Our research group has developed ultra-thin solar cells and wants a small flying machine to show that they can keep it going. We need a palm-sized, solar-charged quadcopter for laboratory flights and demonstrations.

1. Volume: ten a year.
2. Solar cells: we supply them. Each is a foil 0.0025 mm thick, 24.5 mm long and 11.8 mm wide, with tapered, rounded ends and a contact at each end. In full sun one gives 1.1 V open and 20 mA shorted.
3. Flight: at least two minutes of hover per charge.
4. Recharge: full sun must put back a two-minute flight within 40 minutes, with the electronics switched off.
5. Mass: 13 g ready to fly.
6. Thrust: at least 1.8 times the weight on a full battery.
7. Power: one 3.7 V lithium cell, and no more than 8 W of rated motor power.
8. Size: it must fit a case 150 mm square and 30 mm deep.
9. Landing: it stands unaided on a table or a palm, and survives touching down at 1 m/s on a hard floor.
10. Control: a 2.4 GHz handset, over 20 m indoors. A hand switch must stop all the rotors.
11. Wired charging: from our 5 V leads, which end in a two-pin plug at 1.25 mm pitch.
12. Service: motors and electronics must come away from the solar cells without disturbing them.
13. Cost: a premium laboratory piece. Low mass comes before low price, but ten a year must carry all the costs.

The maker is a small prototype workshop with milling, turning, sheet and laser cutting, several kinds of 3D printing, composite lay-up, painting and electronics assembly. It buys in mouldings, castings, circuit boards and model-aircraft parts.

## Design

**What 13 grams leaves room for**

I start with the parts I have to buy. Four coreless motors at 1.31 g make 5.2 g, a 100 mAh pouch cell is 2.5 g, and propellers, foils, sockets, switch and lamp add about 0.5 g. That is 8.2 g, so 4.8 g is left for board, cover, structure, screws and wire. I expect those to need about 6.6 g, so I design for 14.8 g and treat the 13 g target as at risk from the start.

Each rotor then hovers at 3.7 g. A touchdown at 1 m/s, stopped in an assumed 1 mm, means 1²/(2 × 0.001) = 500 m/s². The whole craft presses on the floor with 0.0148 × 500 = 7.4 N, or 1.9 N under each motor.

**How many cells, and where**

A linear charger must see more than 4.2 V. Five cells in series give 5.5 V open and roughly 4.4 V under load, which is too close. Six give 6.6 V open and about 5.3 V loaded. Hover draws about 1 A, so two minutes takes 33 mAh. Three strings would charge at about 45 mA and need 44 minutes. Four strings give about 60 mA and need 33. That makes 24 cells.

Their rectangles cover 24 × 24.5 × 11.8 mm, about 69 cm², or a panel 83 mm square. The four rotors fill a 61.5 mm square. Laid over them, the panel blocks the intake. Laid under them, it is shaded and takes the downwash. So the cells go round the rotors in a ring, pointing outward at 15 degree pitch and centred on a 53 mm radius. Neighbours clear each other by about 0.3 mm at their inner shoulders, and a ring 2 mm smaller in radius would make them overlap. The cells measure 130.5 mm over their tips. The rotor tips reach 37.4 mm from the centre and the inner cell tips stand at 40.75 mm, so more than 3 mm stays open between them.

**Rotors**

The motors are 6 x 12 mm, 2 W each, on a 32 mm square. Propellers of 29.5 mm leave 2.5 mm between neighbouring discs. I buy moulded ones: the blades are 0.35 mm thick or less from 5.2 mm radius outward, which powder printing would not hold. Blade-element estimates give 3.7 g at 32,500 rpm and 7.7 g at 47,000, so full thrust is 4 × 7.7 / 14.8 = 2.1 times the weight.

For torque, 0.076 N through a 6.8 cm² disc needs about 0.51 W of ideal air power. At an assumed 45% efficiency that is 1.14 W, and at 4,920 rad/s it is 0.23 mN·m. The motor is rated at 0.25, which is too near to trust on that guess, but it peaks at 0.6 and full thrust comes in bursts. Hover takes only about 0.11, so no gearing is needed. The hub is bored 0.78 mm for the plain 0.8 mm shaft. Opposite rotors turn the same way and neighbours turn opposite ways, which gives yaw control. The motors' own bronze bushes carry the shafts.

**A cage that stands on the floor**

The ring has to be held up level with the rotors and the craft needs feet. One structure does both. Two diagonal beams would support the ring at four points, 90 degrees apart. Four long ribs, crossed like a hash sign, support it at eight, with a longest gap of about 61 degrees. Sag goes at least with span cubed, so it drops to less than a third. The ribs also cross exactly under the motors, so landing load runs straight down through the crossing into the floor.

I cut the ribs from 0.8 mm plywood. Balsa is lighter, but the grain runs along the keel and the upright posts would be short grain. The cross plies hold them. Carbon plate of 0.5 mm weighs more per area (0.78 against 0.56 kg/m²) and conducts, next to thinly enamelled solar wiring. The keel is 3.3 mm high and the ribs join by half laps.

The ring is 0.6 mm plywood in four quarters, one per string. In a single hoop the face grain would run along some spokes and across others. Quarters let me turn the grain outward in each. Twelve windows take well over a gram out of it. A 0.4 mm plywood cross ties each rib crossing together.

The battery hangs 3.5 mm above the floor, where a stone or a table edge could reach it, and a pierced pouch can burn. So a guard of 0.8 mm plywood, 16 mm wide, spans two keels beneath it. Its ends sit in notches cut from below, so a blow presses them into the keels. They keep the full width, which gives the glue 16 × 0.8 = 12.8 mm² on each keel; tabs of 8 mm would halve that. The notches leave 2.2 mm of keel, as the half laps do. With all 7.4 N on its middle, and plywood taken at 8 GPa, guard and keels bend an estimated 1.3 mm, and 2.4 mm is free. The notched keels then bear about 46 MPa, so drops onto an edge must prove them.

All the wood is laser-cut, which needs no tooling and lets slots and tabs locate ribs, crosses, seats and ring. The slots have 0.2 mm of play, which the epoxy fills.

**A core that lifts out**

The flight board is also the motor frame: an X of 0.8 mm glass epoxy with a slit eye at each arm's end. The eye is 5.85 mm for a 6 mm can and springs open. I estimate 7 N of grip. On landing, the 5.2 g of battery, board and cover load each arm with 0.0052 × 500 / 4 = 0.65 N. At the screw hole, 11 mm from the motor axis, the net width is 5.9 mm: 0.65 × 11 / (5.9 × 0.8² / 6) = 11 MPa, far below the 300 MPa or so that glass epoxy bears.

Below the board each can sits in three slit plywood rings, bored 5.8 mm, with an estimated 3 N of grip. That is less than the board's grip, so when the core is pushed out the motors stay with it. Full thrust is only 0.08 N a motor. A seat ring under each motor carries the landing load, and a 2 mm slit through rings and cross passes the leads.

A cover sits on the board, with pods over the cans and openings for socket and lamp. Ten a year cannot pay for a mould, so it is sintered in PA12 with a 0.7 mm body wall, tumbled and painted. Four 1.2 mm screws enter from below.

**Power and wiring**

Both the array and the 5 V socket feed one charger on the board. Its input stands 18 V, so the idle array needs no clamp. The hand switch is rated 0.3 A and could not carry the motors. It feeds only the 40 mA logic, and switching off removes the transistors' gate drive. All four motors stalled draw an estimated 5.2 A as the cell's voltage sags, inside the cell's 6 A burst but above its steady 3 A. The pack's protection trips only at 6 A, so the board cuts the gate drive when the current stays above 3 A, after a delay to be tested.

Under the board, the hand switch would make a finger reach in below the turning blades. So it is glued to a rib's outer end, with its knob more than 50 mm from the centre, where the blade tips reach 37.4 mm. Out there it draws the balance point about 0.7 mm toward itself. The nearest rotor then lifts about 5% more than the average, which leaves 2.1 / 1.05 = 2.0 times the weight in level flight.

The switch's leads follow the rib to the front keel and rise to a plug, so the core still lifts out. This plug has three pins and the array's has two. If the core goes back the wrong way round, the switch's plug meets the array's socket and doesn't fit, so it is plugged in first.

Alternate cells are turned end for end, so short wire loops join neighbours. Bus wires run under the inner rim, and a pair follows one rib to a splice glued on the back keel. From there two leads rise in a loop to a keyed plug. The antenna wire lies between board and battery.

**Assembly and service**

Ribs first, then crosses, seat rings, ring quarters, switch and battery guard, all glued. The cells are framed and wired face down before they go on the ring. The core is built separately: sockets and lamp, then motors, leads soldered from above, cover, screws, the battery on foam tape and collar rings. Gluing the collars to the seats with the core in place lets the board set their spacing. With the battery already in place, the screw heads would pass it by only 0.05 mm. To spare the pouch, it hangs aside on its soldered leads and is stuck on only after the screws. The switch's plug, the array's plug and the propellers come last.

To service it, I unplug the array and the switch and push each motor up with a pin through its lead slit. The switch stays on its rib; a dead one is cut off there, 9 mm below the ring. Pulling on the ring would load the cells.

**Check against the brief**

- Cells: met; all 24 are the supplied foil.
- Two minutes: 0.1 Ah at 1 A is 6 minutes on paper; to be tested.
- Recharge: about 33 minutes estimated; to be tested. With the electronics on, 40 of the 60 mA is lost to them.
- Mass: missed, at about 14.8 g. Plywood and the printed cover are what I pay for. Thinner ribs, ring and board and a cut-down cover, whose wall sintering would hold no thinner, must save 1.8 g and still pass the landing test. Whether they save enough is to be weighed, and the model doesn't have them yet.
- Thrust: 2.1 estimated on a full cell, or 2.0 in level flight; to be tested. It falls to about 1.6 at 3.5 V, so late in a flight it climbs weakly.
- Power: met, one cell and 4 × 2 = 8 W.
- Size: met, 133 mm over the ring's lugs and 23 mm high.
- Standing: met, on four flat keels. Landing at 1 m/s: to be tested, and the battery's guard by drops onto an edge.
- Radio range: to be tested. The board's copper and the pouch's foil lie close to the antenna and can detune it; if they do, its free end must be led clear of both. Hand switch: met; it takes the gate drive from all four motors, and its knob stands beyond the rotors.
- Wired charging: not shown yet. The pitch agrees at 1.25 mm, but the socket is a Molex PicoBlade and other makes' plugs may not enter it, so I must ask which plug the leads have and fit the socket that matches it. An ordinary diode drops 0.7 V and leaves the charger 4.3 V, too close to 4.2; it must be a Schottky diode, which leaves about 4.7 V.
- Service: to be tested. The core should leave with its motors wired, but an eye at its loose limit of 5.95 mm could grip less than the collars, so the motors must be pushed and the board never pulled.
- Ten a year: met without moulds. Cost: not costed; parts, labour and set-up must be added up for a batch of ten before release.

design.py (build123d, millimetres) builds the pieces and their assembly, and ends with product, the parts list, where each made piece names the folder of its shop programs. Its other words: bodies: what moves as one, the first standing still; joins: how the copies of a body hold; joints: a tree, each at 0 in the pose drawn; holds_by: the pair that keeps a setting, or hand, or load; stops: copies that meet at the end of a range; cables: drawn only; order: each copy with the way it comes from, and how far; show: about six seconds of the product at work; yearly: how many are made in a year; spec: the ratings, loads, sizes and flows of such a product; drives: what moves each axis; balances: it walks, flies, swims or balances; tolerances: datums, sizes and fits that matter, by piece.

FILE: design.py
"""Solar-ring micro quadcopter: a nano drone in a wooden cage that carries 24 perovskite cells."""
import math

from build123d import *


# ---- Layout. The core and the ribs are drawn square to the motor pattern and turned by HEADING.
HEADING = 45
MOTOR_PITCH = 32
HALF_PITCH = MOTOR_PITCH / 2
MOTOR_R = HALF_PITCH * math.sqrt(2)
QUARTERS = (0, 90, 180, 270)                # right, back, left, front
SPINS = (-1, 1, -1, 1)                      # seen from above: -1 clockwise, 1 anticlockwise
BLADE_ANGLES = (5, 86, 2, 97)

WOOD = 0.8                                  # ribs
RING_T, CROSS_T = 0.6, 0.4
SLOT_PLAY = 0.2                             # filled by the epoxy
TAB, LEAD_IN = 3, 0.3
RIB_HEIGHT = 22.2
KEEL = 3.3                                  # height of a rib between the motors
BELLY_R, BELLY_FROM = 28, 35.2
POST_R, POST_FROM = 14, 25.3
STRUT = 2.6
BRACE_Z, BRACE = 10.4, 1.7
TOP_BAR = 2
WINDOW_CORNER = 1.2
RIB_END = BELLY_FROM + math.sqrt(BELLY_R**2 - (BELLY_R - RIB_HEIGHT) ** 2)
RING_TABS = (POST_FROM + POST_R + TAB / 2, RIB_END - TAB / 2)
CROSS_ARM, CROSS_WIDTH, CROSS_CORNER, CROSS_TAB = 11.5, 4.4, 1.2, 8.4
LAP_TAB = (5, 1.7)                          # where the ribs lap they rise through the cross and key the seat ring
LAP_Z = 2.2                                 # the slots of the half lap meet here and leave necks of 2.2 in the lower ribs and 2.8 in the upper
GUARD_W, GUARD_Z = 16, 0.3  # under the battery; its ends sit in notches that leave 2.2 of the lower ribs' keels
RING_OUT, RING_IN, RING_RIM = 63.5, 41.5, 3.5
RING_GAP, RING_CORNER = 0.1, 2.5            # the gap is the glue line that splices the quarters into a hoop
RING_WINDOW = 25                            # degrees; the windows' sides lie under the cells
RING_HOLE, RING_HOLE_R = 1.4, 61
LUG_LENGTH, LUG_WIDTH, LUG_CORNER, LUG_BLEND = 5.6, 4.8, 0.4, 1
COLLAR_D, COLLAR_T, COLLAR_RINGS = 8.2, 2, 3
COLLAR_BORE = 5.8                           # drilled: the slit rings spring open on the waxed can and hold about 3 N a motor
SEAT_T, LEAD_GAP = 1.5, 2                   # the lowest ring carries the motor; one slit runs down rings and cross

# ---- Cells
CELLS, STRING, CELL_R = 24, 6, 53
CELL_PITCH = 360 / CELLS
CELL_WIDTH, CELL_SHOULDER, CELL_APEX = 11.8, 8.6, 13.7
CELL_TIP_R, CELL_SHOULDER_R = 4.5, 4
CELL_WINDOW = (14.4, 10.2)
BUS_BAR, BUS_BAR_INSET = 0.4, 0.3           # across the window at the plus end
FILM = 0.05

# ---- Coreless motor 0612
MOTOR_D, MOTOR_L, CAN_WALL = 6, 12, 0.25
GRIP_D, GRIP_LIMITS = 5.85, (-0.05, 0.1)    # the board's slit eyes spring open on the can and hold about 7 N each
SHAFT_D, SHAFT_OUT = 0.8, 4
TUBE_D, TUBE_BORE, TUBE_FROM = 2, 1.6, 3.6  # the motor's inside
BUSH_L, BUSH_PLAY = 1, 0.04
MAGNET_D, MAGNET_L = 4, 6.8
COIL_D, COIL_BORE, COIL_FROM, COIL_TO = 5.1, 4.4, 2.4, 11.2
COMMUTATOR_D, COMMUTATOR_FROM, COIL_HUB = 1.5, 0.9, 0.8
CAP_T, BRUSH_D, BRUSH_Z, BRUSH_POST = 0.6, 0.12, 1.5, 1.9

PROP_D = 29.5
HUB_D, HUB_H = 2.9, 4.7
HUB_BORE, HUB_LEAD = 0.78, 0.15             # 0.02 tight on the plain shaft
PROP_GAP, BLADE_Z = 0.3, 3.1
CAMBER = 0.05
BLADE = [(0.6, 2.3, 26, 0.7), (2.8, 3.3, 24, 0.45), (5.2, 4.3, 20, 0.35), (7.8, 4.7, 17, 0.3), (10.3, 4.6, 14, 0.28),
         (12.4, 3.9, 12, 0.25), (13.8, 2.8, 11, 0.2), (14.5, 1.6, 10, 0.16),
         (PROP_D / 2, 0.8, 10, 0.12)]       # radius, chord, pitch angle, thickness
AEROFOIL = [(0.04, 0.55), (0.12, 0.85), (0.3, 1), (0.55, 0.85), (0.8, 0.5), (1, 0.2)]  # shares of chord and thickness, from the nose

# ---- Shell. Each flank, from one pod to the next, is swept round a hollow arc.
WAIST, FLANK_R = 9.7, 14.6
SHELL_WALL = 0.7
SHELL_SINK = 0.3                            # the sections' centres lie this far under the rim, so that the sides lean in
FLANK = [(0, 8.6, 5.15), (8, 7.6, 4.9), (16, 5.7, 4.4), (24, 4.15, 3.95), (32, 3.2, 3.65),
         (40, 2.7, 3.45), (48, 2.6, 3.35), (56, 2.9, 3.35)]  # angle from the waist, half width, height
BADGE_D, BADGE_BEAD, BADGE_Z = 7.8, 0.4, 4.75
BADGE_DOME_D, BADGE_DOME_H = 6.4, 0.9
POD_R, POD_TOP_R, POD_ROOF, POD_EDGE = 4.25, 3.55, 0.7, 0.4
POD_HOLE, POD_BLEND, NOSE_BLEND = 4, 0.6, 0.4
POD_BORE = 6.3                              # slips over the motor
NOSE_R, NOSE_Z, NOSE_H, NOSE_OUT = 1.7, 0.5, 1.8, 5.2
HOOD = [(0, 6.3, 4.4, 0.9), (2.2, 7.4, 4.45, 1.6), (4.8, 9.6, 4.5, 2.8)]  # over the socket: back from its mouth, width, height, corner
OPENING_PLAY = 0.3
SCREW_R, SCREW_D, SCREW_L = 11.6, 1.2, 3.5  # four screws from below
BOSS_D, BOSS_H, PILOT_D, PILOT_DEPTH = 2.6, 3.3, 0.95, 3
SCREW_HOLE, SCREW_HEAD_D, SCREW_HEAD_H = 1.5, 2.3, 1

# ---- Electrics, in the core's frame: the socket looks toward -y
BOARD_T, EYE_SLIT = 0.8, 1
SOCKET_W, SOCKET_L, SOCKET_H, SOCKET_WALL = 4.25, 4.2, 3.4, 0.5  # two pins at 1.25 pitch, Molex PicoBlade 53261-0271
SOCKET_TABS, SOCKET_TAB_L, SOCKET_TAB_T, SOCKET_TAB_BACK = 7.65, 2.8, 0.25, 0.4  # its solder tabs
SOCKET_PITCH, SOCKET_PIN, SOCKET_FACE, SOCKET_KEYWAY = 1.25, 0.32, -9.2, 0.4
ARRAY_W, ARRAY_L, ARRAY_H, ARRAY_PITCH = 3.8, 2.7, 1.75, 0.8    # the array's socket, JST SM02B-SURS-TF
ARRAY_X, ARRAY_FACE = 3.6, 9                                    # under the board at the back, mouth toward +y
PLUG_W, PLUG_H, PLUG_IN, PLUG_OUT, PLUG_KEY, PLUG_PLAY = 2.4, 1.1, 1.8, 1.2, 0.3, 0.03  # JST 02SUR-32S
SWITCH_W, SWITCH_L, SWITCH_H, SWITCH_PIN = 9, 3.6, 3.5, 2.5     # C&K JS102011; its two pegs are cut off
SWITCH_OUT = 51.5                                               # it is glued over a rib's brace, this far out along the rib
KNOB, KNOB_OUT, KNOB_IN, KNOB_PLAY, THROW = 1.5, 2, 1.5, 0.05, 2
LAMP_W, LAMP_L, LAMP_H, LAMP_ANGLE, LAMP_INSET = 3, 1.4, 1.2, 21, 0.8  # side-view package 3014
BATTERY_W, BATTERY_L, BATTERY_H, BATTERY_EDGE = 14, 20, 5, 1    # pouch size 501420
PAD_W, PAD_L, PAD_T, PAD_CORNER = 10, 11, 4, 1                  # foam tape over the battery's middle
MOTOR_PAD_R, MOTOR_PAD_PITCH = 17.7, 1.4                        # solder pads
BATTERY_PADS = [(6.1, -4.7), (-6.1, -4.7)]                      # plus, minus
THERMISTOR_PAD, ANTENNA_PAD = (-5.8, 9), (7.9, 4.2)             # their solder joints stand clear of the shell's wall
THERMISTOR_EXIT = -4.8                                          # where its lead leaves the pack, beside the minus lead

# ---- Heights above the floor
SEAT_Z = KEEL + CROSS_T
MOTOR_Z = SEAT_Z + SEAT_T
MOTOR_TOP = MOTOR_Z + MOTOR_L
BOARD_Z = 12.5
SHELL_Z = BOARD_Z + BOARD_T
POD_H = MOTOR_TOP + POD_ROOF - SHELL_Z
PROP_Z = SHELL_Z + POD_H + PROP_GAP
HUB_DEPTH = MOTOR_TOP + SHAFT_OUT - PROP_Z  # the shaft bottoms in the hub, which sets the gap over the pod
CELL_Z = RIB_HEIGHT + RING_T
BATTERY_Z = BOARD_Z - PAD_T - BATTERY_H
PLUG_Z = BOARD_Z - ARRAY_H / 2

ON_FLOOR = (Align.CENTER, Align.CENTER, Align.MIN)


def polar(r, angle):
    return r * math.cos(math.radians(angle)), r * math.sin(math.radians(angle))


LAMP_PLACE = Pos(-WAIST - FLANK_R, 0) * Rot(0, 0, LAMP_ANGLE) * Pos(FLANK_R + LAMP_INSET, 0) * Rot(0, 0, -90)


# ---------------------------------------------------------------- cage
def make_ring_quarter():
    """Carries one string of six cells; its middle line passes over a motor."""
    tabs = [Pos(MOTOR_R, 0) * Rot(0, 0, side) * Pos(at - HALF_PITCH, 0) for side in (45, -45) for at in RING_TABS]
    with BuildSketch() as windows:
        with PolarLocations(0, 3, -2 * CELL_PITCH, STRING * CELL_PITCH):
            Polygon((0, 0), polar(2 * RING_OUT, -RING_WINDOW / 2), polar(2 * RING_OUT, RING_WINDOW / 2), align=None)
        Circle(RING_OUT - RING_RIM, mode=Mode.INTERSECT)
        Circle(RING_IN + RING_RIM, mode=Mode.SUBTRACT)
        fillet(windows.vertices(), WINDOW_CORNER)
    with BuildPart() as quarter:
        with BuildSketch() as plan:
            Circle(RING_OUT)
            Circle(RING_IN, mode=Mode.SUBTRACT)
            with Locations((RING_GAP / math.sqrt(2), 0)):
                Rectangle(2 * RING_OUT, 2 * RING_OUT, rotation=-45, align=Align.MIN, mode=Mode.INTERSECT)
            fillet(plan.vertices().sort_by_distance((0, 0, 0))[-2:], RING_CORNER)
            add(windows.sketch, mode=Mode.SUBTRACT)
            with Locations(*tabs):
                RectangleRounded(LUG_LENGTH, LUG_WIDTH, LUG_CORNER)
            on_rim = [v for v in plan.vertices() if abs(math.hypot(v.X, v.Y) - RING_OUT) < 0.001]
            fillet([v for v in on_rim if min((Vector(v) - tab.position).length for tab in tabs) < LUG_LENGTH], LUG_BLEND)
            with Locations(*tabs):
                Rectangle(TAB + SLOT_PLAY, WOOD + SLOT_PLAY, mode=Mode.SUBTRACT)
            with Locations(polar(RING_HOLE_R, CELL_PITCH), polar(RING_HOLE_R, -CELL_PITCH)):
                Circle(RING_HOLE / 2, mode=Mode.SUBTRACT)
        extrude(amount=RING_T)
    return quarter.part


def tab(width, height):
    with BuildSketch() as outline:
        Rectangle(width, height, align=(Align.CENTER, Align.MIN))
        chamfer(outline.vertices().group_by(Axis.Y)[-1], min(LEAD_IN, height / 2))
    return outline.sketch


def rib(slot_from):
    """A rib lying flat, y up. It crosses two others under the motors, in half laps whose slots stand on or hang from LAP_Z."""
    post_centre, belly_centre = (POST_FROM, KEEL + POST_R), (BELLY_FROM, BELLY_R)
    with BuildSketch() as windows:
        with Locations(belly_centre):
            Circle(BELLY_R - STRUT)
        with Locations((BELLY_FROM - STRUT, 0)):
            Rectangle(BELLY_R + STRUT, RIB_HEIGHT - TOP_BAR, align=Align.MIN, mode=Mode.INTERSECT)
        with Locations(post_centre):
            Circle(POST_R + STRUT, mode=Mode.SUBTRACT)
            Rectangle(POST_R + STRUT, RIB_HEIGHT, align=Align.MIN, mode=Mode.SUBTRACT)
        with Locations((0, BRACE_Z)):
            Rectangle(RIB_END, BRACE, align=Align.MIN, mode=Mode.SUBTRACT)
        sharp = [v for v in windows.vertices() if abs(v.Y - post_centre[1]) > 0.01]
        fillet(sharp, WINDOW_CORNER)
    ring_tab, cross_tab, lap_tab = tab(TAB, RING_T), tab(TAB, CROSS_T), tab(*LAP_TAB)
    with BuildPart() as part:
        with BuildSketch():
            with BuildLine():
                Polyline((POST_FROM, KEEL), (0, KEEL), (0, 0), (BELLY_FROM, 0))
                RadiusArc((BELLY_FROM, 0), (RIB_END, RIB_HEIGHT), -BELLY_R)
                Polyline((RIB_END, RIB_HEIGHT), (POST_FROM + POST_R, RIB_HEIGHT), (POST_FROM + POST_R, KEEL + POST_R))
                RadiusArc((POST_FROM + POST_R, KEEL + POST_R), (POST_FROM, KEEL), POST_R)
            make_face()
            add(windows.sketch, mode=Mode.SUBTRACT)
            with Locations((HALF_PITCH, KEEL)):  # seat of the motor cross
                Rectangle(2 * (CROSS_ARM + SLOT_PLAY), WOOD, align=(Align.CENTER, Align.MIN), mode=Mode.SUBTRACT)
            with Locations(*[(at, RIB_HEIGHT) for at in RING_TABS]):
                add(ring_tab)
            with Locations((HALF_PITCH - CROSS_TAB, KEEL), (HALF_PITCH + CROSS_TAB, KEEL)):
                add(cross_tab)
            with Locations((HALF_PITCH, KEEL)):
                add(lap_tab)
            with Locations((HALF_PITCH, LAP_Z)):  # half lap
                Rectangle(WOOD + SLOT_PLAY, KEEL, align=(Align.CENTER, slot_from), mode=Mode.SUBTRACT)
            mirror(about=Plane.YZ)
        extrude(amount=WOOD)
    return part.part


def make_lower_rib():
    """Notched from below for the battery's guard."""
    plain = rib(Align.MIN)
    with BuildPart() as part:
        add(plain)
        Box(GUARD_W + SLOT_PLAY, 2 * (GUARD_Z + WOOD), WOOD, align=ON_FLOOR, mode=Mode.SUBTRACT)
    return part.part


def make_upper_rib():
    return rib(Align.MAX)


def make_battery_guard():
    """Spans the lower ribs' keels under the battery; a blow from below presses its ends into their notches."""
    with BuildPart() as guard:
        with BuildSketch():
            Rectangle(GUARD_W, MOTOR_PITCH + WOOD)
        extrude(amount=WOOD)
    return guard.part


def keyway():
    """The crossed slots for the ribs' lap tabs, and the slit toward the drone's middle."""
    with BuildSketch(mode=Mode.PRIVATE) as outline:
        with PolarLocations(0, 2, 45, 180):
            Rectangle(LAP_TAB[0] + SLOT_PLAY, WOOD + SLOT_PLAY)
        Rectangle(COLLAR_D, LEAD_GAP, align=(Align.MAX, Align.CENTER))
    return outline.sketch


def make_motor_cross():
    """Bridges a crossing of the ribs on four tabs, and carries the collar."""
    with BuildPart() as cross:
        with BuildSketch():
            Circle(COLLAR_D / 2)
            with PolarLocations(0, 2, 45, 180):
                RectangleRounded(2 * CROSS_ARM, CROSS_WIDTH, CROSS_CORNER)
            with PolarLocations(CROSS_TAB, 4, 45):
                Rectangle(TAB + SLOT_PLAY, WOOD + SLOT_PLAY, mode=Mode.SUBTRACT)
            add(keyway(), mode=Mode.SUBTRACT)
        extrude(amount=CROSS_T)
    return cross.part


def make_seat_ring():
    """Centred and clocked by the ribs' lap tabs; the motor's rear cap stands on it."""
    with BuildPart() as ring:
        with BuildSketch():
            Circle(COLLAR_D / 2)
            add(keyway(), mode=Mode.SUBTRACT)
        extrude(amount=SEAT_T)
    return ring.part


def make_collar_ring(bore=COLLAR_BORE):
    """Centred by the can that it grips. Its slit looks inward and passes the leads, so the core lifts out with its motors wired."""
    with BuildPart() as ring:
        with BuildSketch():
            Circle(COLLAR_D / 2)
            Circle(bore / 2, mode=Mode.SUBTRACT)
        extrude(amount=COLLAR_T)
        chamfer(ring.edges().group_by(Axis.Z)[-1].sort_by(SortBy.RADIUS)[0], LEAD_IN)
        Box(COLLAR_D, LEAD_GAP, COLLAR_T, align=(Align.MAX, Align.CENTER, Align.MIN), mode=Mode.SUBTRACT)
    return ring.part


# ---------------------------------------------------------------- cells
def cell_outline():
    half = CELL_WIDTH / 2
    with BuildSketch(mode=Mode.PRIVATE) as outline:
        Polygon((CELL_APEX, 0), (CELL_SHOULDER, half), (-CELL_SHOULDER, half), (-CELL_APEX, 0),
                (-CELL_SHOULDER, -half), (CELL_SHOULDER, -half), align=None)
        fillet(outline.vertices().group_by(Axis.Y)[1], CELL_TIP_R)
        fillet([v for v in outline.vertices() if abs(v.Y) > half - 0.01], CELL_SHOULDER_R)
    return outline.sketch


def make_solar_cell():
    """The coated foil, lit side up. Plus is at +x, where the bus bar shows in the frame's window."""
    with BuildPart() as cell:
        extrude(cell_outline(), amount=FILM)
        with Locations((CELL_WINDOW[0] / 2 - BUS_BAR_INSET, 0, FILM)):
            Box(BUS_BAR, CELL_WINDOW[1] - 2 * BUS_BAR_INSET, FILM, align=(Align.MAX, Align.CENTER, Align.MIN))
    return cell.part


def make_cell_frame():
    """The support frame, and the double-sided tape under it."""
    with BuildPart() as frame:
        extrude(cell_outline(), amount=FILM)
        with BuildSketch():
            Rectangle(*CELL_WINDOW)
        extrude(amount=FILM, mode=Mode.SUBTRACT)
    return frame.part


# ---------------------------------------------------------------- shell and propellers
def dome(wall=0):
    """The four-armed body, or with a wall the room inside it."""
    rows = [(-angle, *rest) for angle, *rest in FLANK[:0:-1]] + FLANK
    with BuildPart() as flank:
        for angle, half_width, height in rows:
            section = Pos(WAIST + FLANK_R, 0) * Rot(0, 0, angle) * Pos(-FLANK_R - half_width, 0, -SHELL_SINK) * Rot(90, 0, 0)
            arch = [(x * (half_width - wall), y * (height + SHELL_SINK - wall)) for x, y in (polar(1, a) for a in range(0, 181, 15))]
            with BuildSketch(Plane(section)):
                with BuildLine():
                    add(Edge.make_spline([Vector(p) for p in arch], parameters=list(range(len(arch)))))
                    Line(arch[-1], arch[0])
                make_face()
        loft()
        Box(MOTOR_PITCH, MOTOR_PITCH, MOTOR_PITCH, rotation=(0, 0, -45), align=Align.MIN, mode=Mode.INTERSECT)
    with BuildPart() as body:
        with PolarLocations(0, 4):
            add(flank.part)
    return body.part


def make_shell():
    """The upper shell: four pods over the motors, a hood over the socket and a notch for the lamp."""
    opening_w, opening_h = SOCKET_W + 2 * OPENING_PLAY, SOCKET_H + OPENING_PLAY
    skin, room = dome(), dome(SHELL_WALL)
    with BuildPart() as nose:  # the bumper at the arm's tip
        with Locations((NOSE_OUT - NOSE_R, 0, NOSE_Z)):
            Cylinder(NOSE_R, NOSE_H, align=ON_FLOOR)
        fillet(nose.edges().filter_by(GeomType.CIRCLE), NOSE_H / 3)
    with BuildPart() as pod:
        with BuildSketch(Plane.YZ) as profile:
            with BuildLine():
                Polyline((POD_TOP_R, POD_H), (0, POD_H), (0, 0), (POD_R, 0))
                TangentArc((POD_R, 0), (POD_TOP_R, POD_H), tangent=(0, 1))
            make_face()
            fillet(profile.vertices().group_by(Axis.Y)[-1].sort_by(Axis.X)[-1], POD_EDGE)
        revolve(axis=Axis.Z)
        add(nose.part)
        fillet(pod.edges(Select.NEW), NOSE_BLEND)
    with BuildPart() as hollow:
        add(room)
        with PolarLocations(MOTOR_R, 4, 45):
            add(pod.part, mode=Mode.SUBTRACT)
    with BuildPart() as badge:  # the low dome on the crown
        with BuildSketch(Plane.XZ.shift_origin((0, 0, BADGE_Z))):
            Ellipse(BADGE_DOME_D / 2, BADGE_DOME_H)
            Rectangle(BADGE_DOME_D, BADGE_DOME_D, align=Align.MIN, mode=Mode.INTERSECT)
        revolve(axis=Axis.Z)
    with BuildPart() as shell:
        add(skin)
        with PolarLocations(MOTOR_R, 4, 45):
            add(pod.part)
        fillet([edge for edge in shell.edges(Select.NEW) if edge.center().Z > SHELL_WALL], POD_BLEND)
        add(badge.part)
        for back, width, height, corner in HOOD:
            with BuildSketch(Plane.XZ.offset(-SOCKET_FACE - back)) as hood:
                Rectangle(width, height, align=(Align.CENTER, Align.MIN))
                fillet(hood.vertices().group_by(Axis.Y)[-1], corner)
        loft()
        add(hollow.part, mode=Mode.SUBTRACT)
        with PolarLocations(MOTOR_R, 4, 45):
            Cylinder(POD_BORE / 2, POD_H - POD_ROOF, align=ON_FLOOR, mode=Mode.SUBTRACT)
            Cone(POD_BORE / 2 + LEAD_IN, POD_BORE / 2, LEAD_IN, align=ON_FLOOR, mode=Mode.SUBTRACT)
            Cylinder(POD_HOLE / 2, POD_H, align=ON_FLOOR, mode=Mode.SUBTRACT)
        with PolarLocations(SCREW_R, 4, 45):
            Cylinder(BOSS_D / 2, BOSS_H, align=ON_FLOOR)
            Cylinder(PILOT_D / 2, PILOT_DEPTH, align=ON_FLOOR, mode=Mode.SUBTRACT)
        with Locations((0, SOCKET_FACE + SOCKET_L + OPENING_PLAY, 0)):
            Box(opening_w, 2 * SOCKET_L, opening_h, align=(Align.CENTER, Align.MAX, Align.MIN), mode=Mode.SUBTRACT)
        with Locations((0, SOCKET_FACE + SOCKET_TAB_BACK - OPENING_PLAY, 0)):
            Box(SOCKET_TABS + 2 * OPENING_PLAY, SOCKET_L, SOCKET_TAB_T + OPENING_PLAY, align=(Align.CENTER, Align.MIN, Align.MIN), mode=Mode.SUBTRACT)
        with Locations(LAMP_PLACE):
            Box(LAMP_W + 2 * OPENING_PLAY, 2 * LAMP_L, LAMP_H + OPENING_PLAY, align=ON_FLOOR, mode=Mode.SUBTRACT)
        with Locations((0, 0, BADGE_Z)):  # the rim of the badge on the crown
            Torus(BADGE_D / 2, BADGE_BEAD)
    return shell.part


def make_propeller_ccw():
    """Turns anticlockwise seen from above. By blade elements it lifts the 3.7 g of hover at 32500 rpm, and 7.7 g at 47000."""
    with BuildPart() as blade:
        for radius, chord, pitch, thickness in BLADE:
            upper, lower = [[((0.5 - x) * chord, CAMBER * chord * (4 * x * (1 - x) - 0.5) + side * share * thickness / 2) for x, share in AEROFOIL]
                            for side in (1, -1)]
            with BuildSketch(Plane.YZ.offset(radius) * Pos(0, BLADE_Z) * Rot(0, 0, pitch)):
                with BuildLine():
                    Spline(*upper[::-1], (chord / 2, -CAMBER * chord / 2), *lower)
                    Line(lower[-1], upper[-1])
                make_face()
        loft()
    with BuildPart() as propeller:
        Cylinder(HUB_D / 2, HUB_H, align=ON_FLOOR)
        fillet(propeller.edges().sort_by(Axis.Z)[-1], 0.4 * HUB_D)
        with PolarLocations(0, 2):
            add(blade.part)
        Cylinder(HUB_BORE / 2, HUB_DEPTH, align=ON_FLOOR, mode=Mode.SUBTRACT)
        Cone(HUB_BORE / 2 + HUB_LEAD, HUB_BORE / 2, HUB_LEAD, align=ON_FLOOR, mode=Mode.SUBTRACT)
    return propeller.part


def make_propeller_cw():
    with BuildPart() as propeller:
        mirror(make_propeller_ccw(), about=Plane.XZ)
    return propeller.part


# ---------------------------------------------------------------- the bought motor, rear face on z = 0
def sleeve(outside, bore, start, end):
    with BuildPart() as part:
        with BuildSketch(Plane.XY.offset(start)):
            Circle(outside / 2)
            Circle(bore / 2, mode=Mode.SUBTRACT)
        extrude(amount=end - start)
    return part.part


def make_motor_can():
    """The drawn can with its bearing tube."""
    tube = sleeve(TUBE_D, TUBE_BORE, TUBE_FROM, MOTOR_L)
    with BuildPart() as can:
        Cylinder(MOTOR_D / 2, MOTOR_L, align=ON_FLOOR)
        fillet(can.edges().sort_by(Axis.Z)[-1], CAN_WALL)
        Cylinder(MOTOR_D / 2 - CAN_WALL, MOTOR_L - CAN_WALL, align=ON_FLOOR, mode=Mode.SUBTRACT)
        Cylinder(TUBE_BORE / 2, MOTOR_L, align=ON_FLOOR, mode=Mode.SUBTRACT)
        add(tube)
    return can.part


def make_motor_magnet():
    return sleeve(MAGNET_D, TUBE_D, TUBE_FROM, TUBE_FROM + MAGNET_L)


def make_motor_bush():
    return sleeve(TUBE_BORE, SHAFT_D + BUSH_PLAY, 0, BUSH_L)


def make_motor_cap():
    """The clockwise motor's rear cap takes the shaft's end thrust and carries the two trailing wire brushes."""
    with BuildPart() as cap:
        Cylinder(MOTOR_D / 2 - CAN_WALL, CAP_T, align=ON_FLOOR)
        with PolarLocations((COMMUTATOR_D + BRUSH_D) / 2, 2):
            with Locations((0, BRUSH_POST, 0)):
                Cylinder(3 * BRUSH_D, BRUSH_Z + 2 * BRUSH_D, align=ON_FLOOR)
            with Locations((0, BRUSH_POST, BRUSH_Z)):
                Cylinder(BRUSH_D / 2, BRUSH_POST + COMMUTATOR_D / 2, rotation=(90, 0, 0), align=ON_FLOOR)
    return cap.part


def make_motor_cap_ccw():
    """The anticlockwise motor has the mirrored cap: its plus lead reaches the other brush."""
    with BuildPart() as cap:
        mirror(make_motor_cap(), about=Plane.XZ)
    return cap.part


def make_motor_shaft():
    with BuildPart() as shaft:
        with Locations((0, 0, CAP_T)):
            Cylinder(SHAFT_D / 2, MOTOR_L + SHAFT_OUT - CAP_T, align=ON_FLOOR)
        chamfer(shaft.edges().filter_by(GeomType.CIRCLE), SHAFT_D / 8)
    return shaft.part


def make_motor_winding():
    """The hollow winding on its hub and commutator."""
    parts = [sleeve(COIL_D, COIL_BORE, COIL_FROM, COIL_TO), sleeve(COIL_BORE, SHAFT_D, COIL_FROM, COIL_FROM + COIL_HUB),
             sleeve(COMMUTATOR_D, SHAFT_D, COMMUTATOR_FROM, COIL_FROM)]
    with BuildPart() as winding:
        add(parts)
    return winding.part


# ---------------------------------------------------------------- boards and electrics
def make_flight_board():
    """The X-shaped board is the drone's frame; each arm ends in a slit eye that grips a motor."""
    with BuildPart() as board:
        with BuildSketch():
            Circle(MOTOR_R)
            with PolarLocations(WAIST + FLANK_R, 4):
                Circle(FLANK_R, mode=Mode.SUBTRACT)
        extrude(amount=BOARD_T)
        with PolarLocations(MOTOR_R, 4, 45):
            Cylinder(POD_R, BOARD_T, align=ON_FLOOR)
            Hole(GRIP_D / 2)
            Box(MOTOR_D, EYE_SLIT, BOARD_T, align=(Align.MIN, Align.CENTER, Align.MIN), mode=Mode.SUBTRACT)
        with PolarLocations(SCREW_R, 4, 45):
            Hole(SCREW_HOLE / 2)
    return board.part


def make_battery_pad():
    """Foam tape; it beds over the low parts under the board."""
    with BuildPart() as pad:
        with BuildSketch():
            RectangleRounded(PAD_W, PAD_L, PAD_CORNER)
        extrude(amount=PAD_T)
    return pad.part


def make_battery():
    with BuildPart() as battery:
        Box(BATTERY_W, BATTERY_L, BATTERY_H, align=ON_FLOOR)
        fillet(battery.edges(), BATTERY_EDGE)
    return battery.part


def make_charging_socket():
    """Mouth on y = 0."""
    depth = SOCKET_L - 2 * SOCKET_WALL
    with BuildPart() as socket:
        Box(SOCKET_W, SOCKET_L, SOCKET_H, align=(Align.CENTER, Align.MIN, Align.MIN))
        with BuildSketch(Plane.XZ):
            with Locations((0, SOCKET_H / 2)):
                Rectangle(SOCKET_W - 2 * SOCKET_WALL, SOCKET_H - 2 * SOCKET_WALL)
        extrude(amount=-depth, mode=Mode.SUBTRACT)
        with BuildSketch(Plane.XZ.offset(-depth)):
            with Locations((-SOCKET_PITCH / 2, SOCKET_H / 2), (SOCKET_PITCH / 2, SOCKET_H / 2)):
                Rectangle(SOCKET_PIN, SOCKET_PIN)
        extrude(amount=depth - SOCKET_WALL)
        with Locations((0, SOCKET_TAB_BACK, 0)):
            Box(SOCKET_TABS, SOCKET_TAB_L, SOCKET_TAB_T, align=(Align.CENTER, Align.MIN, Align.MIN))
        Box(SOCKET_KEYWAY, depth / 2, SOCKET_WALL, align=(Align.CENTER, Align.MIN, Align.MIN), mode=Mode.SUBTRACT)
    return socket.part


def plug_section(play=0, extra=0):
    """The plug's nose, with the two ribs that let it in one way up."""
    with BuildSketch(mode=Mode.PRIVATE) as outline:
        Rectangle(PLUG_W + extra + 2 * play, PLUG_H + 2 * play)
        with Locations((0, (PLUG_H - PLUG_KEY) / 2)):
            Rectangle(PLUG_W + extra + 2 * PLUG_KEY + 2 * play, PLUG_KEY + 2 * play)
    return outline.sketch


def make_array_socket(extra=0):
    """Mouth on y = 0, toward +y. The switch's socket is wider by a third pin."""
    with BuildPart() as socket:
        Box(ARRAY_W + extra, ARRAY_L, ARRAY_H, align=(Align.CENTER, Align.MAX, Align.CENTER))
        with BuildSketch(Plane.XZ):
            add(plug_section(PLUG_PLAY, extra))
        extrude(amount=PLUG_IN, mode=Mode.SUBTRACT)
    return socket.part


def make_array_plug(extra=0):
    with BuildPart() as plug:
        with BuildSketch(Plane.XZ):
            add(plug_section(0, extra))
        extrude(amount=PLUG_IN)
        chamfer(plug.edges().group_by(Axis.Y)[0], PLUG_KEY / 3)
        Box(ARRAY_W + extra - 2 * PLUG_KEY, PLUG_OUT, PLUG_H + PLUG_KEY, align=(Align.CENTER, Align.MIN, Align.CENTER))
    return plug.part


def make_switch_body():
    """Face on y = 0."""
    with BuildPart() as body:
        Box(SWITCH_W, SWITCH_L, SWITCH_H, align=(Align.CENTER, Align.MIN, Align.MIN))
        with Locations((0, 0, SWITCH_H / 2)):
            Box(KNOB + THROW, KNOB_IN, KNOB + 2 * KNOB_PLAY, align=(Align.CENTER, Align.MIN, Align.CENTER), mode=Mode.SUBTRACT)
    return body.part


def make_switch_knob():
    with BuildPart() as knob:
        with BuildSketch(Plane.XZ.offset(-KNOB_IN)):
            RectangleRounded(KNOB, KNOB, KNOB / 4)
        extrude(amount=KNOB_IN + KNOB_OUT)
    return knob.part


def make_lamp():
    """A side-looking LED that shines toward -y."""
    with BuildPart() as lamp:
        Box(LAMP_W, LAMP_L, LAMP_H, align=ON_FLOOR)
        fillet(lamp.edges().filter_by(Axis.Z).group_by(Axis.Y)[0], LAMP_L / 2)
    return lamp.part


def make_screw():
    with BuildPart() as screw:
        Cylinder(SCREW_HEAD_D / 2, SCREW_HEAD_H, align=ON_FLOOR)
        fillet(screw.edges().sort_by(Axis.Z)[-1], SCREW_HEAD_H / 2)
        with Locations((0, 0, SCREW_HEAD_H)), PolarLocations(0, 2, 0, 180):
            Box(SCREW_D, SCREW_D / 4, SCREW_HEAD_H, mode=Mode.SUBTRACT)
        Cylinder(SCREW_D / 2, SCREW_L, align=(Align.CENTER, Align.CENTER, Align.MAX))
        chamfer(screw.edges().sort_by(Axis.Z)[0], SCREW_D / 4)
    return screw.part

# ---------------------------------------------------------------- places
CORE = Rot(0, 0, HEADING)
MOTORS = [Rot(0, 0, turn) * Pos(MOTOR_R, 0) for turn in QUARTERS]
CELL_ANGLES = [-45 + CELL_PITCH * (k + 0.5) for k in range(CELLS)]
# Every second cell is turned end for end: plus lies outward on the first, third and fifth of a string, and inward on the others.
CELL_PLACES = [Rot(0, 0, angle) * Pos(CELL_R, 0, CELL_Z) * Rot(0, 0, 180 * (k % 2)) for k, angle in enumerate(CELL_ANGLES)]
RIB_PLACES = [CORE * Rot(0, 0, turn) * Pos(0, HALF_PITCH + WOOD / 2) * Rot(90, 0, 0) for turn in QUARTERS]
PROP_PLACES = [Pos(*polar(MOTOR_R, turn), PROP_Z) * Rot(0, 0, angle) for turn, angle in zip(QUARTERS, BLADE_ANGLES)]
SWITCH_PLACE = CORE * Rot(0, 0, 180) * Pos(SWITCH_L + WOOD / 2 - HALF_PITCH, SWITCH_OUT, BRACE_Z + (BRACE - SWITCH_H) / 2) * Rot(0, 0, 90)
KNOB_PLACE = SWITCH_PLACE * Pos(THROW / 2, 0, SWITCH_H / 2)
ARRAY_PLACE = CORE * Pos(ARRAY_X, ARRAY_FACE, PLUG_Z)
SWITCH_SOCKET_PLACE = Rot(0, 0, 180) * ARRAY_PLACE

if __name__ == "__main__":
    ring_quarter, lower_rib, upper_rib, motor_cross = make_ring_quarter(), make_lower_rib(), make_upper_rib(), make_motor_cross()
    seat_ring, collar_ring, solar_cell, cell_frame = make_seat_ring(), make_collar_ring(), make_solar_cell(), make_cell_frame()
    motor_can, motor_magnet, motor_bush, motor_cap = make_motor_can(), make_motor_magnet(), make_motor_bush(), make_motor_cap()
    motor_cap_ccw, motor_shaft, motor_winding, screw = make_motor_cap_ccw(), make_motor_shaft(), make_motor_winding(), make_screw()
    propeller_cw, propeller_ccw = make_propeller_cw(), make_propeller_ccw()
    seated = [place * Pos(0, 0, MOTOR_Z) for place in MOTORS]
    assembly = Compound(children=[
        *[place * lower_rib for place in RIB_PLACES[0::2]],  # Lower rib
        *[place * upper_rib for place in RIB_PLACES[1::2]],  # Upper rib
        *[place * Pos(0, 0, KEEL) * motor_cross for place in MOTORS],  # Motor cross
        *[place * Pos(0, 0, SEAT_Z) * seat_ring for place in MOTORS],  # Seat ring
        *[place * Pos(0, 0, k * COLLAR_T) * collar_ring for k in range(COLLAR_RINGS) for place in seated],  # Collar ring
        *[Location((0, 0, RIB_HEIGHT), turn) * ring_quarter for turn in QUARTERS],  # Ring quarter
        *[place * solar_cell for place in CELL_PLACES],  # Solar cell
        *[place * Pos(0, 0, FILM) * cell_frame for place in CELL_PLACES],  # Cell tape
        *[place * Pos(0, 0, 2 * FILM) * cell_frame for place in CELL_PLACES],  # Cell frame
        CORE * Pos(0, 0, BOARD_Z) * make_flight_board(),  # Flight board-1
        CORE * Pos(0, SOCKET_FACE, SHELL_Z) * make_charging_socket(),  # Charging socket-1
        SWITCH_PLACE * make_switch_body(),  # Switch body-1
        KNOB_PLACE * make_switch_knob(),  # Switch knob-1
        CORE * Pos(0, 0, SHELL_Z) * LAMP_PLACE * make_lamp(),  # Lamp-1
        CORE * Pos(0, 0, SHELL_Z) * make_shell(),  # Shell-1
        *[Pos(*polar(SCREW_R, turn), BOARD_Z) * Rot(180, 0, 0) * screw for turn in QUARTERS],  # Screw
        *[place * motor_can for place in seated],  # Motor can
        *[place * motor_magnet for place in seated],  # Motor magnet
        *[place * Pos(0, 0, z) * motor_bush for z in (TUBE_FROM, MOTOR_L - BUSH_L) for place in seated],  # Motor bush
        *[place * motor_cap for place in seated[0::2]],  # Motor cap
        *[place * motor_cap_ccw for place in seated[1::2]],  # Motor cap CCW
        *[place * motor_shaft for place in seated],  # Motor shaft
        *[place * motor_winding for place in seated],  # Motor winding
        *[place * propeller_cw for place in PROP_PLACES[0::2]],  # Propeller CW
        *[place * propeller_ccw for place in PROP_PLACES[1::2]],  # Propeller CCW
        CORE * Pos(0, 0, BOARD_Z - PAD_T) * make_battery_pad(),  # Battery pad-1
        CORE * Pos(0, 0, BATTERY_Z) * make_battery(),  # Battery-1
        ARRAY_PLACE * make_array_socket(),  # Array socket-1
        ARRAY_PLACE * make_array_plug(),  # Array plug-1
        SWITCH_SOCKET_PLACE * make_array_socket(ARRAY_PITCH),  # Switch socket-1
        SWITCH_SOCKET_PLACE * make_array_plug(ARRAY_PITCH),  # Switch plug-1
        CORE * Pos(0, 0, GUARD_Z) * make_battery_guard(),  # Battery guard-1
    ])

# ---------------------------------------------------------------- wiring
# Links, bus and feed are enamelled wire; the plugs' leads are AWG 32, motor leads AWG 34, battery leads AWG 28
LINK_D, FEED_D, PLUG_LEAD_D, MOTOR_LEAD_D, BATTERY_LEAD_D, SENSOR_LEAD_D, ANTENNA_D = 0.1, 0.15, 0.4, 0.4, 0.7, 0.3, 0.3
RED, BLUE, WHITE, BLACK = "#7d1a16 plastic", "#1a2560 plastic", "white plastic", "black plastic"
MOTOR_LEADS = {-1: (RED, BLUE), 1: (WHITE, BLACK)}  # plus and minus of the clockwise and the anticlockwise motor
OUTER_PAD_R, INNER_PAD_R = 64.4, 41.1       # the cells' contacts, where their ends overhang the ring
OUTER_LOOP_R, INNER_LOOP_R, LINK_SAG = 65.1, 40.8, 1.4
BUS_R, FEED_R = (41.7, 41.95), 43           # plus, minus and the feed pair are glued under the inner rim
LEAD_BEND, BATTERY_BEND = 1.5, 2.4
SPLICE_X, SPLICE_Z = -1, 1.6                # feed and plug leads are soldered and glued to the back keel, which takes the pull
UP, DOWN = (0, 0, 1), (0, 0, -1)


def wire(d, finish, turn, *stations):
    """A wire on the airframe through (point, direction) stations, turned about the upright axis."""
    turned = lambda v: [round(c, 3) for c in Vector(v).rotate(Axis.Z, turn)]
    return {"d": d, "finish": finish, "through": [["airframe", turned(at), turned(Vector(way).normalized())] for at, way in stations]}


def on_ring(r, angle, z, heading, climb=0):
    """A station at a radius and angle; heading is measured from straight outward."""
    return (*polar(r, angle), z), (*polar(1, angle + heading), climb)


def cell_link(k):
    """From the plus of cell k to the minus of the next one in its string, at the outer and the inner ends in turn."""
    pad, loop, heading = (INNER_PAD_R, INNER_LOOP_R, 95) if k % 2 else (OUTER_PAD_R, OUTER_LOOP_R, 80)
    z = CELL_Z - LINK_D / 2
    return wire(LINK_D, "tin", CELL_ANGLES[k], on_ring(pad, 0, z, heading, -0.4), on_ring(loop, CELL_PITCH / 2, CELL_Z - LINK_SAG, 90),
                on_ring(pad, CELL_PITCH, z, 180 - heading, 0.4))


def round_the_rim(angle, way):
    """From a cell's inner contact down round the ring's edge; way is 1 or -1 along the ring."""
    return [on_ring(INNER_PAD_R, angle, CELL_Z - FEED_D / 2, 90 * way, -0.8), on_ring(INNER_PAD_R, angle + 2 * way, RIB_HEIGHT - 2 * FEED_D, 80 * way)]


def bus_wire(k, radius):
    """From the end of a string, at cell k, to the like end of the next string."""
    run = [on_ring(radius, angle, RIB_HEIGHT - FEED_D / 2, 90) for angle in range(5, 90, 10)]
    back = [(at, tuple(-c for c in way)) for at, way in round_the_rim(90, -1)[::-1]]
    return wire(FEED_D, "copper", CELL_ANGLES[k], *round_the_rim(0, 1), *run, *back)


def feed_wire(side):
    """From the array under the rim, down a rib's inner post and along the keels to the splice; side 1 is plus."""
    start, apart, face = 90 - side * CELL_PITCH / 2, side * FEED_D, WOOD / 2 + FEED_D / 2
    x, y, sweep = face - HALF_PITCH, HALF_PITCH + face, POST_R + STRUT / 3 + apart
    rim = [on_ring(FEED_R + apart, angle, RIB_HEIGHT - 2 * FEED_D, 90) for angle in (start + 6, 108)]
    post = [((x, POST_FROM + polar(sweep, a)[0], KEEL + POST_R + polar(sweep, a)[1]), (0, *polar(1, a - 90))) for a in (0, -30, -60, -90)]
    z = KEEL + POST_R - sweep
    return wire(FEED_D, "copper", HEADING, *round_the_rim(start, 1), *rim, ((x, POST_FROM + sweep, RIB_HEIGHT - TOP_BAR), DOWN), *post,
                ((x, y + LEAD_BEND, z), (0, -1, 0)), ((x + LEAD_BEND, y, z), (1, 0, 0)), (splice(side, FEED_D), (1, 0, 0)))


def splice(side, d):
    """On the back keel's outer face; plus and minus are staggered, so that they cannot touch."""
    return SPLICE_X + side * LEAD_BEND, HALF_PITCH + (WOOD + d) / 2, SPLICE_Z - side * PLUG_LEAD_D


def plug_lead(side, finish):
    """From the splice up into the plug, in a loop that lets the plug be drawn; side 1 is plus."""
    (_, y, z), x, rear = splice(side, PLUG_LEAD_D), ARRAY_X + side * ARRAY_PITCH / 2, ARRAY_FACE + PLUG_OUT
    return wire(PLUG_LEAD_D, finish, HEADING, (splice(side, PLUG_LEAD_D), (1, 0, 0)), ((x - BATTERY_BEND, y, z), (1, 0, 0)), ((x, y, z + BATTERY_BEND), UP),
                ((x, y, PLUG_Z - BATTERY_BEND), UP), ((x, y - BATTERY_BEND, PLUG_Z), (0, -1, 0)), ((x, rear, PLUG_Z), (0, -1, 0)))


def switch_lead(side, finish):
    """From the switch along its rib to the front keel, where glue takes the pull, and up into the plug. Drawn turned half round, like the array's."""
    apart, face = side * 0.75 * PLUG_LEAD_D, (WOOD + PLUG_LEAD_D) / 2
    x, y, sweep = face - HALF_PITCH, HALF_PITCH + face, POST_R + STRUT / 2 + apart
    pin, top = SWITCH_OUT - (side + 1) * SWITCH_PIN / 2, BRACE_Z + (BRACE + SWITCH_H) / 2
    z, over = KEEL + POST_R - sweep, top + LEAD_BEND - apart
    plug_x, rear = ARRAY_X + (side - 1) * ARRAY_PITCH / 2, ARRAY_FACE + PLUG_OUT
    post = [((x, POST_FROM + polar(sweep, a)[0], KEEL + POST_R + polar(sweep, a)[1]), (0, *polar(1, a - 90))) for a in (-30, -60, -90)]
    return wire(PLUG_LEAD_D, finish, HEADING + 180, ((x, pin, top), UP), ((x, pin - LEAD_BEND, over), (0, -1, 0)),
                ((x, SWITCH_OUT - SWITCH_W / 2 - LEAD_BEND, over), (0, -1, 0)), *post,
                ((x, y + LEAD_BEND, z), (0, -1, 0)), ((x + LEAD_BEND, y, z), (1, 0, 0)),
                ((plug_x - BATTERY_BEND, y, z), (1, 0, 0)), ((plug_x, y, z + BATTERY_BEND), UP), ((plug_x, y, PLUG_Z - BATTERY_BEND), UP),
                ((plug_x, y - BATTERY_BEND, PLUG_Z), (0, -1, 0)), ((plug_x, rear, PLUG_Z), (0, -1, 0)))


def motor_lead(turn, side, finish):
    """Out of the rear cap, through the seat ring's gap and up beside the collar into the board."""
    y, z, bend = side * MOTOR_PAD_PITCH / 2, MOTOR_Z - LEAD_BEND, LEAD_BEND
    return wire(MOTOR_LEAD_D, finish, turn, ((MOTOR_PAD_R + 2 * bend, y / 2, MOTOR_Z), DOWN), ((MOTOR_PAD_R + bend, y / 2, z), (-1, 0, 0)),
                ((MOTOR_PAD_R, y / 2, MOTOR_Z), UP), ((MOTOR_PAD_R, y, BOARD_Z), UP))


def battery_lead(x, y, finish):
    """Round the battery's back end, forward over its top and up into the board."""
    end, z = BATTERY_L / 2, BATTERY_Z + BATTERY_H + BATTERY_LEAD_D / 2
    return wire(BATTERY_LEAD_D, finish, HEADING, ((x, end, z - 2 * BATTERY_BEND), (0, 1, 0)), ((x, end + BATTERY_BEND, z - BATTERY_BEND), UP),
                ((x, end, z), (0, -1, 0)), ((x, y + BOARD_Z - z, z), (0, -1, 0)), ((x, y, BOARD_Z), UP))


def thermistor_lead():
    """The pack's third lead, from the thermistor on its cell."""
    x, end, top = THERMISTOR_EXIT, BATTERY_L / 2, BATTERY_Z + BATTERY_H
    return wire(SENSOR_LEAD_D, "yellow plastic", HEADING, ((x, end, top - BATTERY_BEND), (0, 1, 0)), ((x, end + LEAD_BEND, top - BATTERY_BEND + LEAD_BEND), UP),
                ((*THERMISTOR_PAD, BOARD_Z), UP))


def antenna():
    """A quarter-wave wire, laid between board and battery and under the array's socket."""
    (x, y), z, bend = ANTENNA_PAD, BOARD_Z - BATTERY_BEND, 2 * LEAD_BEND
    front = y + LEAD_BEND + bend
    return wire(ANTENNA_D, "black rubber", HEADING, ((x, y, BOARD_Z), DOWN), ((x, y + LEAD_BEND, z), (0, 1, 0)), ((x - bend, front, z), (-1, 0, 0)),
                ((bend - x, front, z), (-1, 0, 0)), ((-x, front - bend, z), (0, -1, 0)), ((-x, -LEAD_BEND, z), (0, -1, 0)))


# ---------------------------------------------------------------- product
MOTOR = "coreless brushed DC motor 0612, 3.7 V 2 W, 17000 rpm/V, 2.2 ohm, plain shaft 0.8; set of 2 CW (red, blue leads) and 2 CCW (white, black leads)"
PROPELLER = "moulded two-blade propeller for nano drones, 29.5 mm, push fit on a 0.8 shaft"
CONNECTOR = "connector JST SUR, 2 pins at 0.8 mm, 0.5 A: socket SM02B-SURS-TF, plug 02SUR-32S with leads"
SWITCH_CONNECTOR = "connector JST SUR, 3 pins at 0.8 mm, 0.5 A: socket SM03B-SURS-TF, plug 03SUR-32S with leads"
SWITCH = "slide switch SPDT 6 V 0.3 A with detent"
PALE, SCORCHED = "#efdab9 wood", "#70401f wood"
ROTORS = ["right rotor", "back rotor", "left rotor", "front rotor"]
PROPELLERS = ["Propeller CW-1", "Propeller CCW-1", "Propeller CW-2", "Propeller CCW-2"]
MOTOR_CAPS = ["Motor cap-1", "Motor cap CCW-1", "Motor cap-2", "Motor cap CCW-2"]
RIBS = ["Lower rib-1", "Upper rib-1", "Lower rib-2", "Upper rib-2"]
RIBS_UNDER = [(RIBS[k - 1], RIBS[k - 2]) for k in range(4)]     # the two ribs that cross under each motor
SLIDE_WAY = [*polar(1, HEADING - 90), 0]


def copies(name, count, first=1):
    return [f"{name}-{k}" for k in range(first, first + count)]


def motor_parts(n):
    return [f"Motor {part}-{n}" for part in ("can", "magnet", "bush", "shaft", "winding")] + [f"Motor bush-{n + 4}", MOTOR_CAPS[n - 1]]


def put(names, way=UP, travel=10):
    return {"put": names, "from": list(way), "travel": travel}


def framed_cell(n):
    """The frame lifts the foil off its carrier by the tape, and the cell is handled by the frame from then on."""
    return {"group": f"cell {n}", "steps": [put([f"Cell frame-{n}"]), put([f"Cell tape-{n}"], DOWN), put([f"Solar cell-{n}"], DOWN)]}


product = {
    "name": "Solar-ring micro quadcopter",
    "yearly": 10,
    "pieces": {
        "Lower rib": {"folder": "lower_rib", "material": "plywood", "finish": PALE},
        "Upper rib": {"folder": "upper_rib", "material": "plywood", "finish": PALE},
        "Motor cross": {"folder": "motor_cross", "material": "plywood", "finish": PALE},
        "Battery guard": {"folder": "battery_guard", "material": "plywood", "finish": PALE},
        "Seat ring": {"folder": "seat_ring", "material": "plywood", "finish": SCORCHED},
        "Collar ring": {"folder": "collar_ring", "material": "plywood", "finish": SCORCHED},
        "Ring quarter": {"folder": "ring_quarter", "material": "plywood", "finish": PALE},
        "Solar cell": {"bought": "perovskite solar cell foil 1 cm2, 1.1 V 20 mA", "material": "PET", "finish": "#1c2848 plastic", "grams": 0.0014},
        "Cell tape": {"folder": "cell_frame", "material": "PET", "finish": "clear"},
        "Cell frame": {"folder": "cell_frame", "material": "PET", "finish": "#50232a plastic"},
        "Flight board": {"folder": "flight_board", "material": "FR4", "finish": "#2a3a40 plastic"},
        "Shell": {"folder": "shell", "material": "PA12", "finish": "#0b0b0e paint"},
        "Battery pad": {"folder": "battery_pad", "material": "foam", "finish": "black foam"},
        "Propeller CW": {"bought": f"{PROPELLER}, clockwise", "material": "PP", "finish": "white plastic", "grams": 0.045},
        "Propeller CCW": {"bought": f"{PROPELLER}, anticlockwise", "material": "PP", "finish": "white plastic", "grams": 0.045},
        "Motor can": {"bought": MOTOR, "material": "steel", "finish": "nickel", "grams": 0.55},
        "Motor magnet": {"bought": MOTOR, "material": "NdFeB", "finish": "dark grey paint", "grams": 0.45},
        "Motor bush": {"bought": MOTOR, "material": "sintered bronze", "finish": "bronze", "grams": 0.01},
        "Motor cap": {"bought": MOTOR, "material": "PA6", "finish": "#b9a071 plastic", "grams": 0.03},
        "Motor cap CCW": {"bought": MOTOR, "material": "PA6", "finish": "#b9a071 plastic", "grams": 0.03},
        "Motor shaft": {"bought": MOTOR, "material": "stainless steel 420", "finish": "steel", "grams": 0.06},
        "Motor winding": {"bought": MOTOR, "material": "copper", "finish": "copper", "grams": 0.2},
        "Battery": {"bought": "lithium polymer pouch cell 501420, 3.7 V 100 mAh 30C (60C burst), with 6 A protection circuit and 10k thermistor",
                    "finish": "aluminium", "grams": 2.5},
        "Charging socket": {"bought": "charging socket, 2 pins at 1.25 mm, 1 A", "material": "PA6", "finish": "white plastic", "grams": 0.05},
        "Array socket": {"bought": CONNECTOR, "material": "PA6", "finish": "#e6dfc8 plastic", "grams": 0.03},
        "Array plug": {"bought": CONNECTOR, "material": "PA6", "finish": "#e6dfc8 plastic", "grams": 0.01},
        "Switch socket": {"bought": SWITCH_CONNECTOR, "material": "PA6", "finish": "#e6dfc8 plastic", "grams": 0.04},
        "Switch plug": {"bought": SWITCH_CONNECTOR, "material": "PA6", "finish": "#e6dfc8 plastic", "grams": 0.01},
        "Switch body": {"bought": SWITCH, "finish": "#26262b plastic", "grams": 0.15},
        "Switch knob": {"bought": SWITCH, "material": "acetal (POM)", "finish": "#d8c896 plastic", "grams": 0.01},
        "Lamp": {"bought": "side-view LED 3014 green 2 V 5 mA", "finish": "#5fd04a plastic", "grams": 0.01},
        "Screw": {"bought": "TAPPING 1.2x3.5"},
    },
    "bodies": {"airframe": ["Flight board-1"], "slider": ["Switch knob-1"],
               **{rotor: [f"Motor shaft-{n}", f"Motor winding-{n}", PROPELLERS[n - 1]] for n, rotor in enumerate(ROTORS, 1)}},
    "joins": [
        *[[*pair, "glue"] for pair in RIBS_UNDER],
        *[[f"{piece}-{n}", rib_name, "glue"] for piece in ("Motor cross", "Ring quarter") for n, pair in enumerate(RIBS_UNDER, 1) for rib_name in pair],
        *[[f"Ring quarter-{n}", f"Ring quarter-{n % 4 + 1}", "glue"] for n in range(1, 5)],
        *[[f"Seat ring-{n}", other, "glue"] for n in range(1, 5) for other in (f"Motor cross-{n}", f"Collar ring-{n}")],
        *[[f"Collar ring-{n}", f"Collar ring-{n + 4}", "glue"] for n in range(1, 4 * COLLAR_RINGS - 3)],
        *[[f"Solar cell-{k + 1}", f"Ring quarter-{k // STRING + 1}", "glue"] for k in range(CELLS)],
        # The collars and the board's eyes are no solid press fits: they are slit, and hold as spring clips
        *[[f"Motor can-{k % 4 + 1}", f"Collar ring-{k + 1}", "press"] for k in range(4 * COLLAR_RINGS)],
        *[[f"Motor can-{n}", "Flight board-1", "press"] for n in range(1, 5)],
        *[[f"Motor shaft-{n}", propeller, "press"] for n, propeller in enumerate(PROPELLERS, 1)],
        *[[part, "Flight board-1", "solder"] for part in ("Charging socket-1", "Array socket-1", "Switch socket-1", "Lamp-1")],
        *[[f"Cell tape-{n}", f"{other}-{n}", "glue"] for n in range(1, CELLS + 1) for other in ("Solar cell", "Cell frame")],
        ["Battery pad-1", "Flight board-1", "glue"], ["Battery-1", "Battery pad-1", "glue"],
        ["Switch body-1", "Upper rib-2", "glue"], ["Battery guard-1", "Lower rib-1", "glue"], ["Battery guard-1", "Lower rib-2", "glue"],
    ],
    "joints": [
        *[{"name": rotor, "type": "hinge", "on": "airframe", "moves": rotor, "at": [*polar(MOTOR_R, turn), MOTOR_TOP], "axis": [0, 0, spin]}
          for rotor, turn, spin in zip(ROTORS, QUARTERS, SPINS)],
        {"name": "power switch", "type": "slide", "on": "airframe", "moves": "slider", "at": list(KNOB_PLACE.position), "axis": SLIDE_WAY,
         "range": [-THROW, 0], "holds_by": ["Switch body-1", "Switch knob-1"]},
    ],
    "stops": [{"joint": "power switch", "at": at, "between": ["Switch knob-1", "Switch body-1"]} for at in (-THROW, 0)],
    "drives": [{"joint": rotor, "by": [f"Motor can-{n}", f"Motor winding-{n}"], "rated": 0.00025, "peak": 0.0006, "speed": 50000 * 6}
               for n, rotor in enumerate(ROTORS, 1)],
    "balances": True,
    "tolerances": {"Flight board": {"features": [{"at": [*polar(MOTOR_R, turn + 45), BOARD_T / 2], "d": GRIP_D, "size": list(GRIP_LIMITS)}
                                                 for turn in QUARTERS]}},
    # Charger, on the flight board: 18 V input, so the idle array needs no clamp; 4.2 V, 75 mA at most, about 60 mA in full sun.
    #   The charging socket J1 takes 5 V and feeds the same input through a diode. The pack's thermistor reaches it by the third lead.
    # Battery rail: 3.7 V, 1 A in hover, 1.8 A at full throttle, 5.2 A with all four stalled; the cell gives 3 A, and 6 A in a burst; leads to J2.
    #   The board measures the current and cuts the gate drive when it stays above 3 A.
    # Motors: on the battery rail, 0.24 A each in hover, 1.3 A at stall; a 5 A transistor and a diode each, by their own leads to M1 to M4.
    #   Red and white go to the square pads, which are plus. Thrust is 2.1 times the weight on a full cell and 1.6 times at 3.5 V.
    # Switched rail: 3.7 V 40 mA behind the slide switch, which has its own plug. Off, it takes the transistors' gate drive away and so stops all four motors.
    # Logic rail: 3.0 V 40 mA from the regulator, for controller, inertial sensor, radio and lamp. No brakes, encoders, fans or other stop button.
    "cables": [
        *[cell_link(k) for k in range(CELLS) if k % STRING < STRING - 1],
        *[bus_wire(STRING * string + end, radius) for end, radius in zip((STRING - 1, 0), BUS_R) for string in range(3)],
        feed_wire(1), feed_wire(-1), plug_lead(1, RED), plug_lead(-1, BLACK), switch_lead(1, WHITE), switch_lead(-1, WHITE),
        battery_lead(*BATTERY_PADS[0], "red rubber"), battery_lead(*BATTERY_PADS[1], "black rubber"), thermistor_lead(),
        *[motor_lead(turn, side, finish) for turn, spin in zip(QUARTERS, SPINS) for side, finish in zip((-spin, spin), MOTOR_LEADS[spin])],
        antenna(),
    ],
    "order": [
        put(copies("Lower rib", 2)), put(copies("Upper rib", 2), travel=30), put(copies("Motor cross", 4), travel=30),
        put(copies("Seat ring", 4), travel=30), *[put([name]) for name in copies("Ring quarter", 4)],
        put(["Switch body-1", "Switch knob-1"], (*polar(1, HEADING + 180), 0)), put(["Battery guard-1"], DOWN),
        # Links, bus and feed are bonded to the pads with silver epoxy while the framed cells lie face down, before they go on the ring.
        *[step for n in range(1, CELLS + 1) for step in (framed_cell(n), put([f"@cell {n}"]))],
        {"group": "core", "steps": [
            put(["Flight board-1"]), put(["Charging socket-1", "Lamp-1"]), put(["Array socket-1", "Switch socket-1"], DOWN),
            *[put(motor_parts(n), DOWN, 20) for n in range(1, 5)], put(["Battery pad-1"], DOWN),
            # Motor and battery leads come up through the board and are soldered and trimmed on its open top; then the shell closes it.
            # The battery hangs aside on its leads until the screws are in.
            put(["Shell-1"]), put(copies("Screw", 4), DOWN), put(["Battery-1"], DOWN),
            # Each ring is pushed flush onto its waxed can, slit round the leads, and drives those before it up; it has sprung before its glue sets.
            *[put(copies("Collar ring", 4, 4 * k + 1), DOWN) for k in reversed(range(COLLAR_RINGS))]]},
        # The collars are glued flat onto the seat rings, so the board itself sets their pitch.
        put(["@core"], travel=30), put(["Switch plug-1"], (*polar(1, HEADING - 90), 0), 4),
        put(["Array plug-1"], (*polar(1, HEADING + 90), 0), 4), put(PROPELLERS),
    ],
    "show": [
        {"move": {"power switch": -THROW}, "seconds": 0.5}, {"move": {"power switch": 0}, "seconds": 0.5}, {"light": True, "seconds": 0.5},
        {"move": {rotor: 360 for rotor in ROTORS}, "seconds": 1.5},
        {"move": {rotor: 2520 for rotor in ROTORS}, "seconds": 3, "steady": True},
    ],
    "spec": {"grams": 14.8, "size": [130, 130, 23], "volts": 3.7, "watts": 8, "run_hours": 0.035},
}
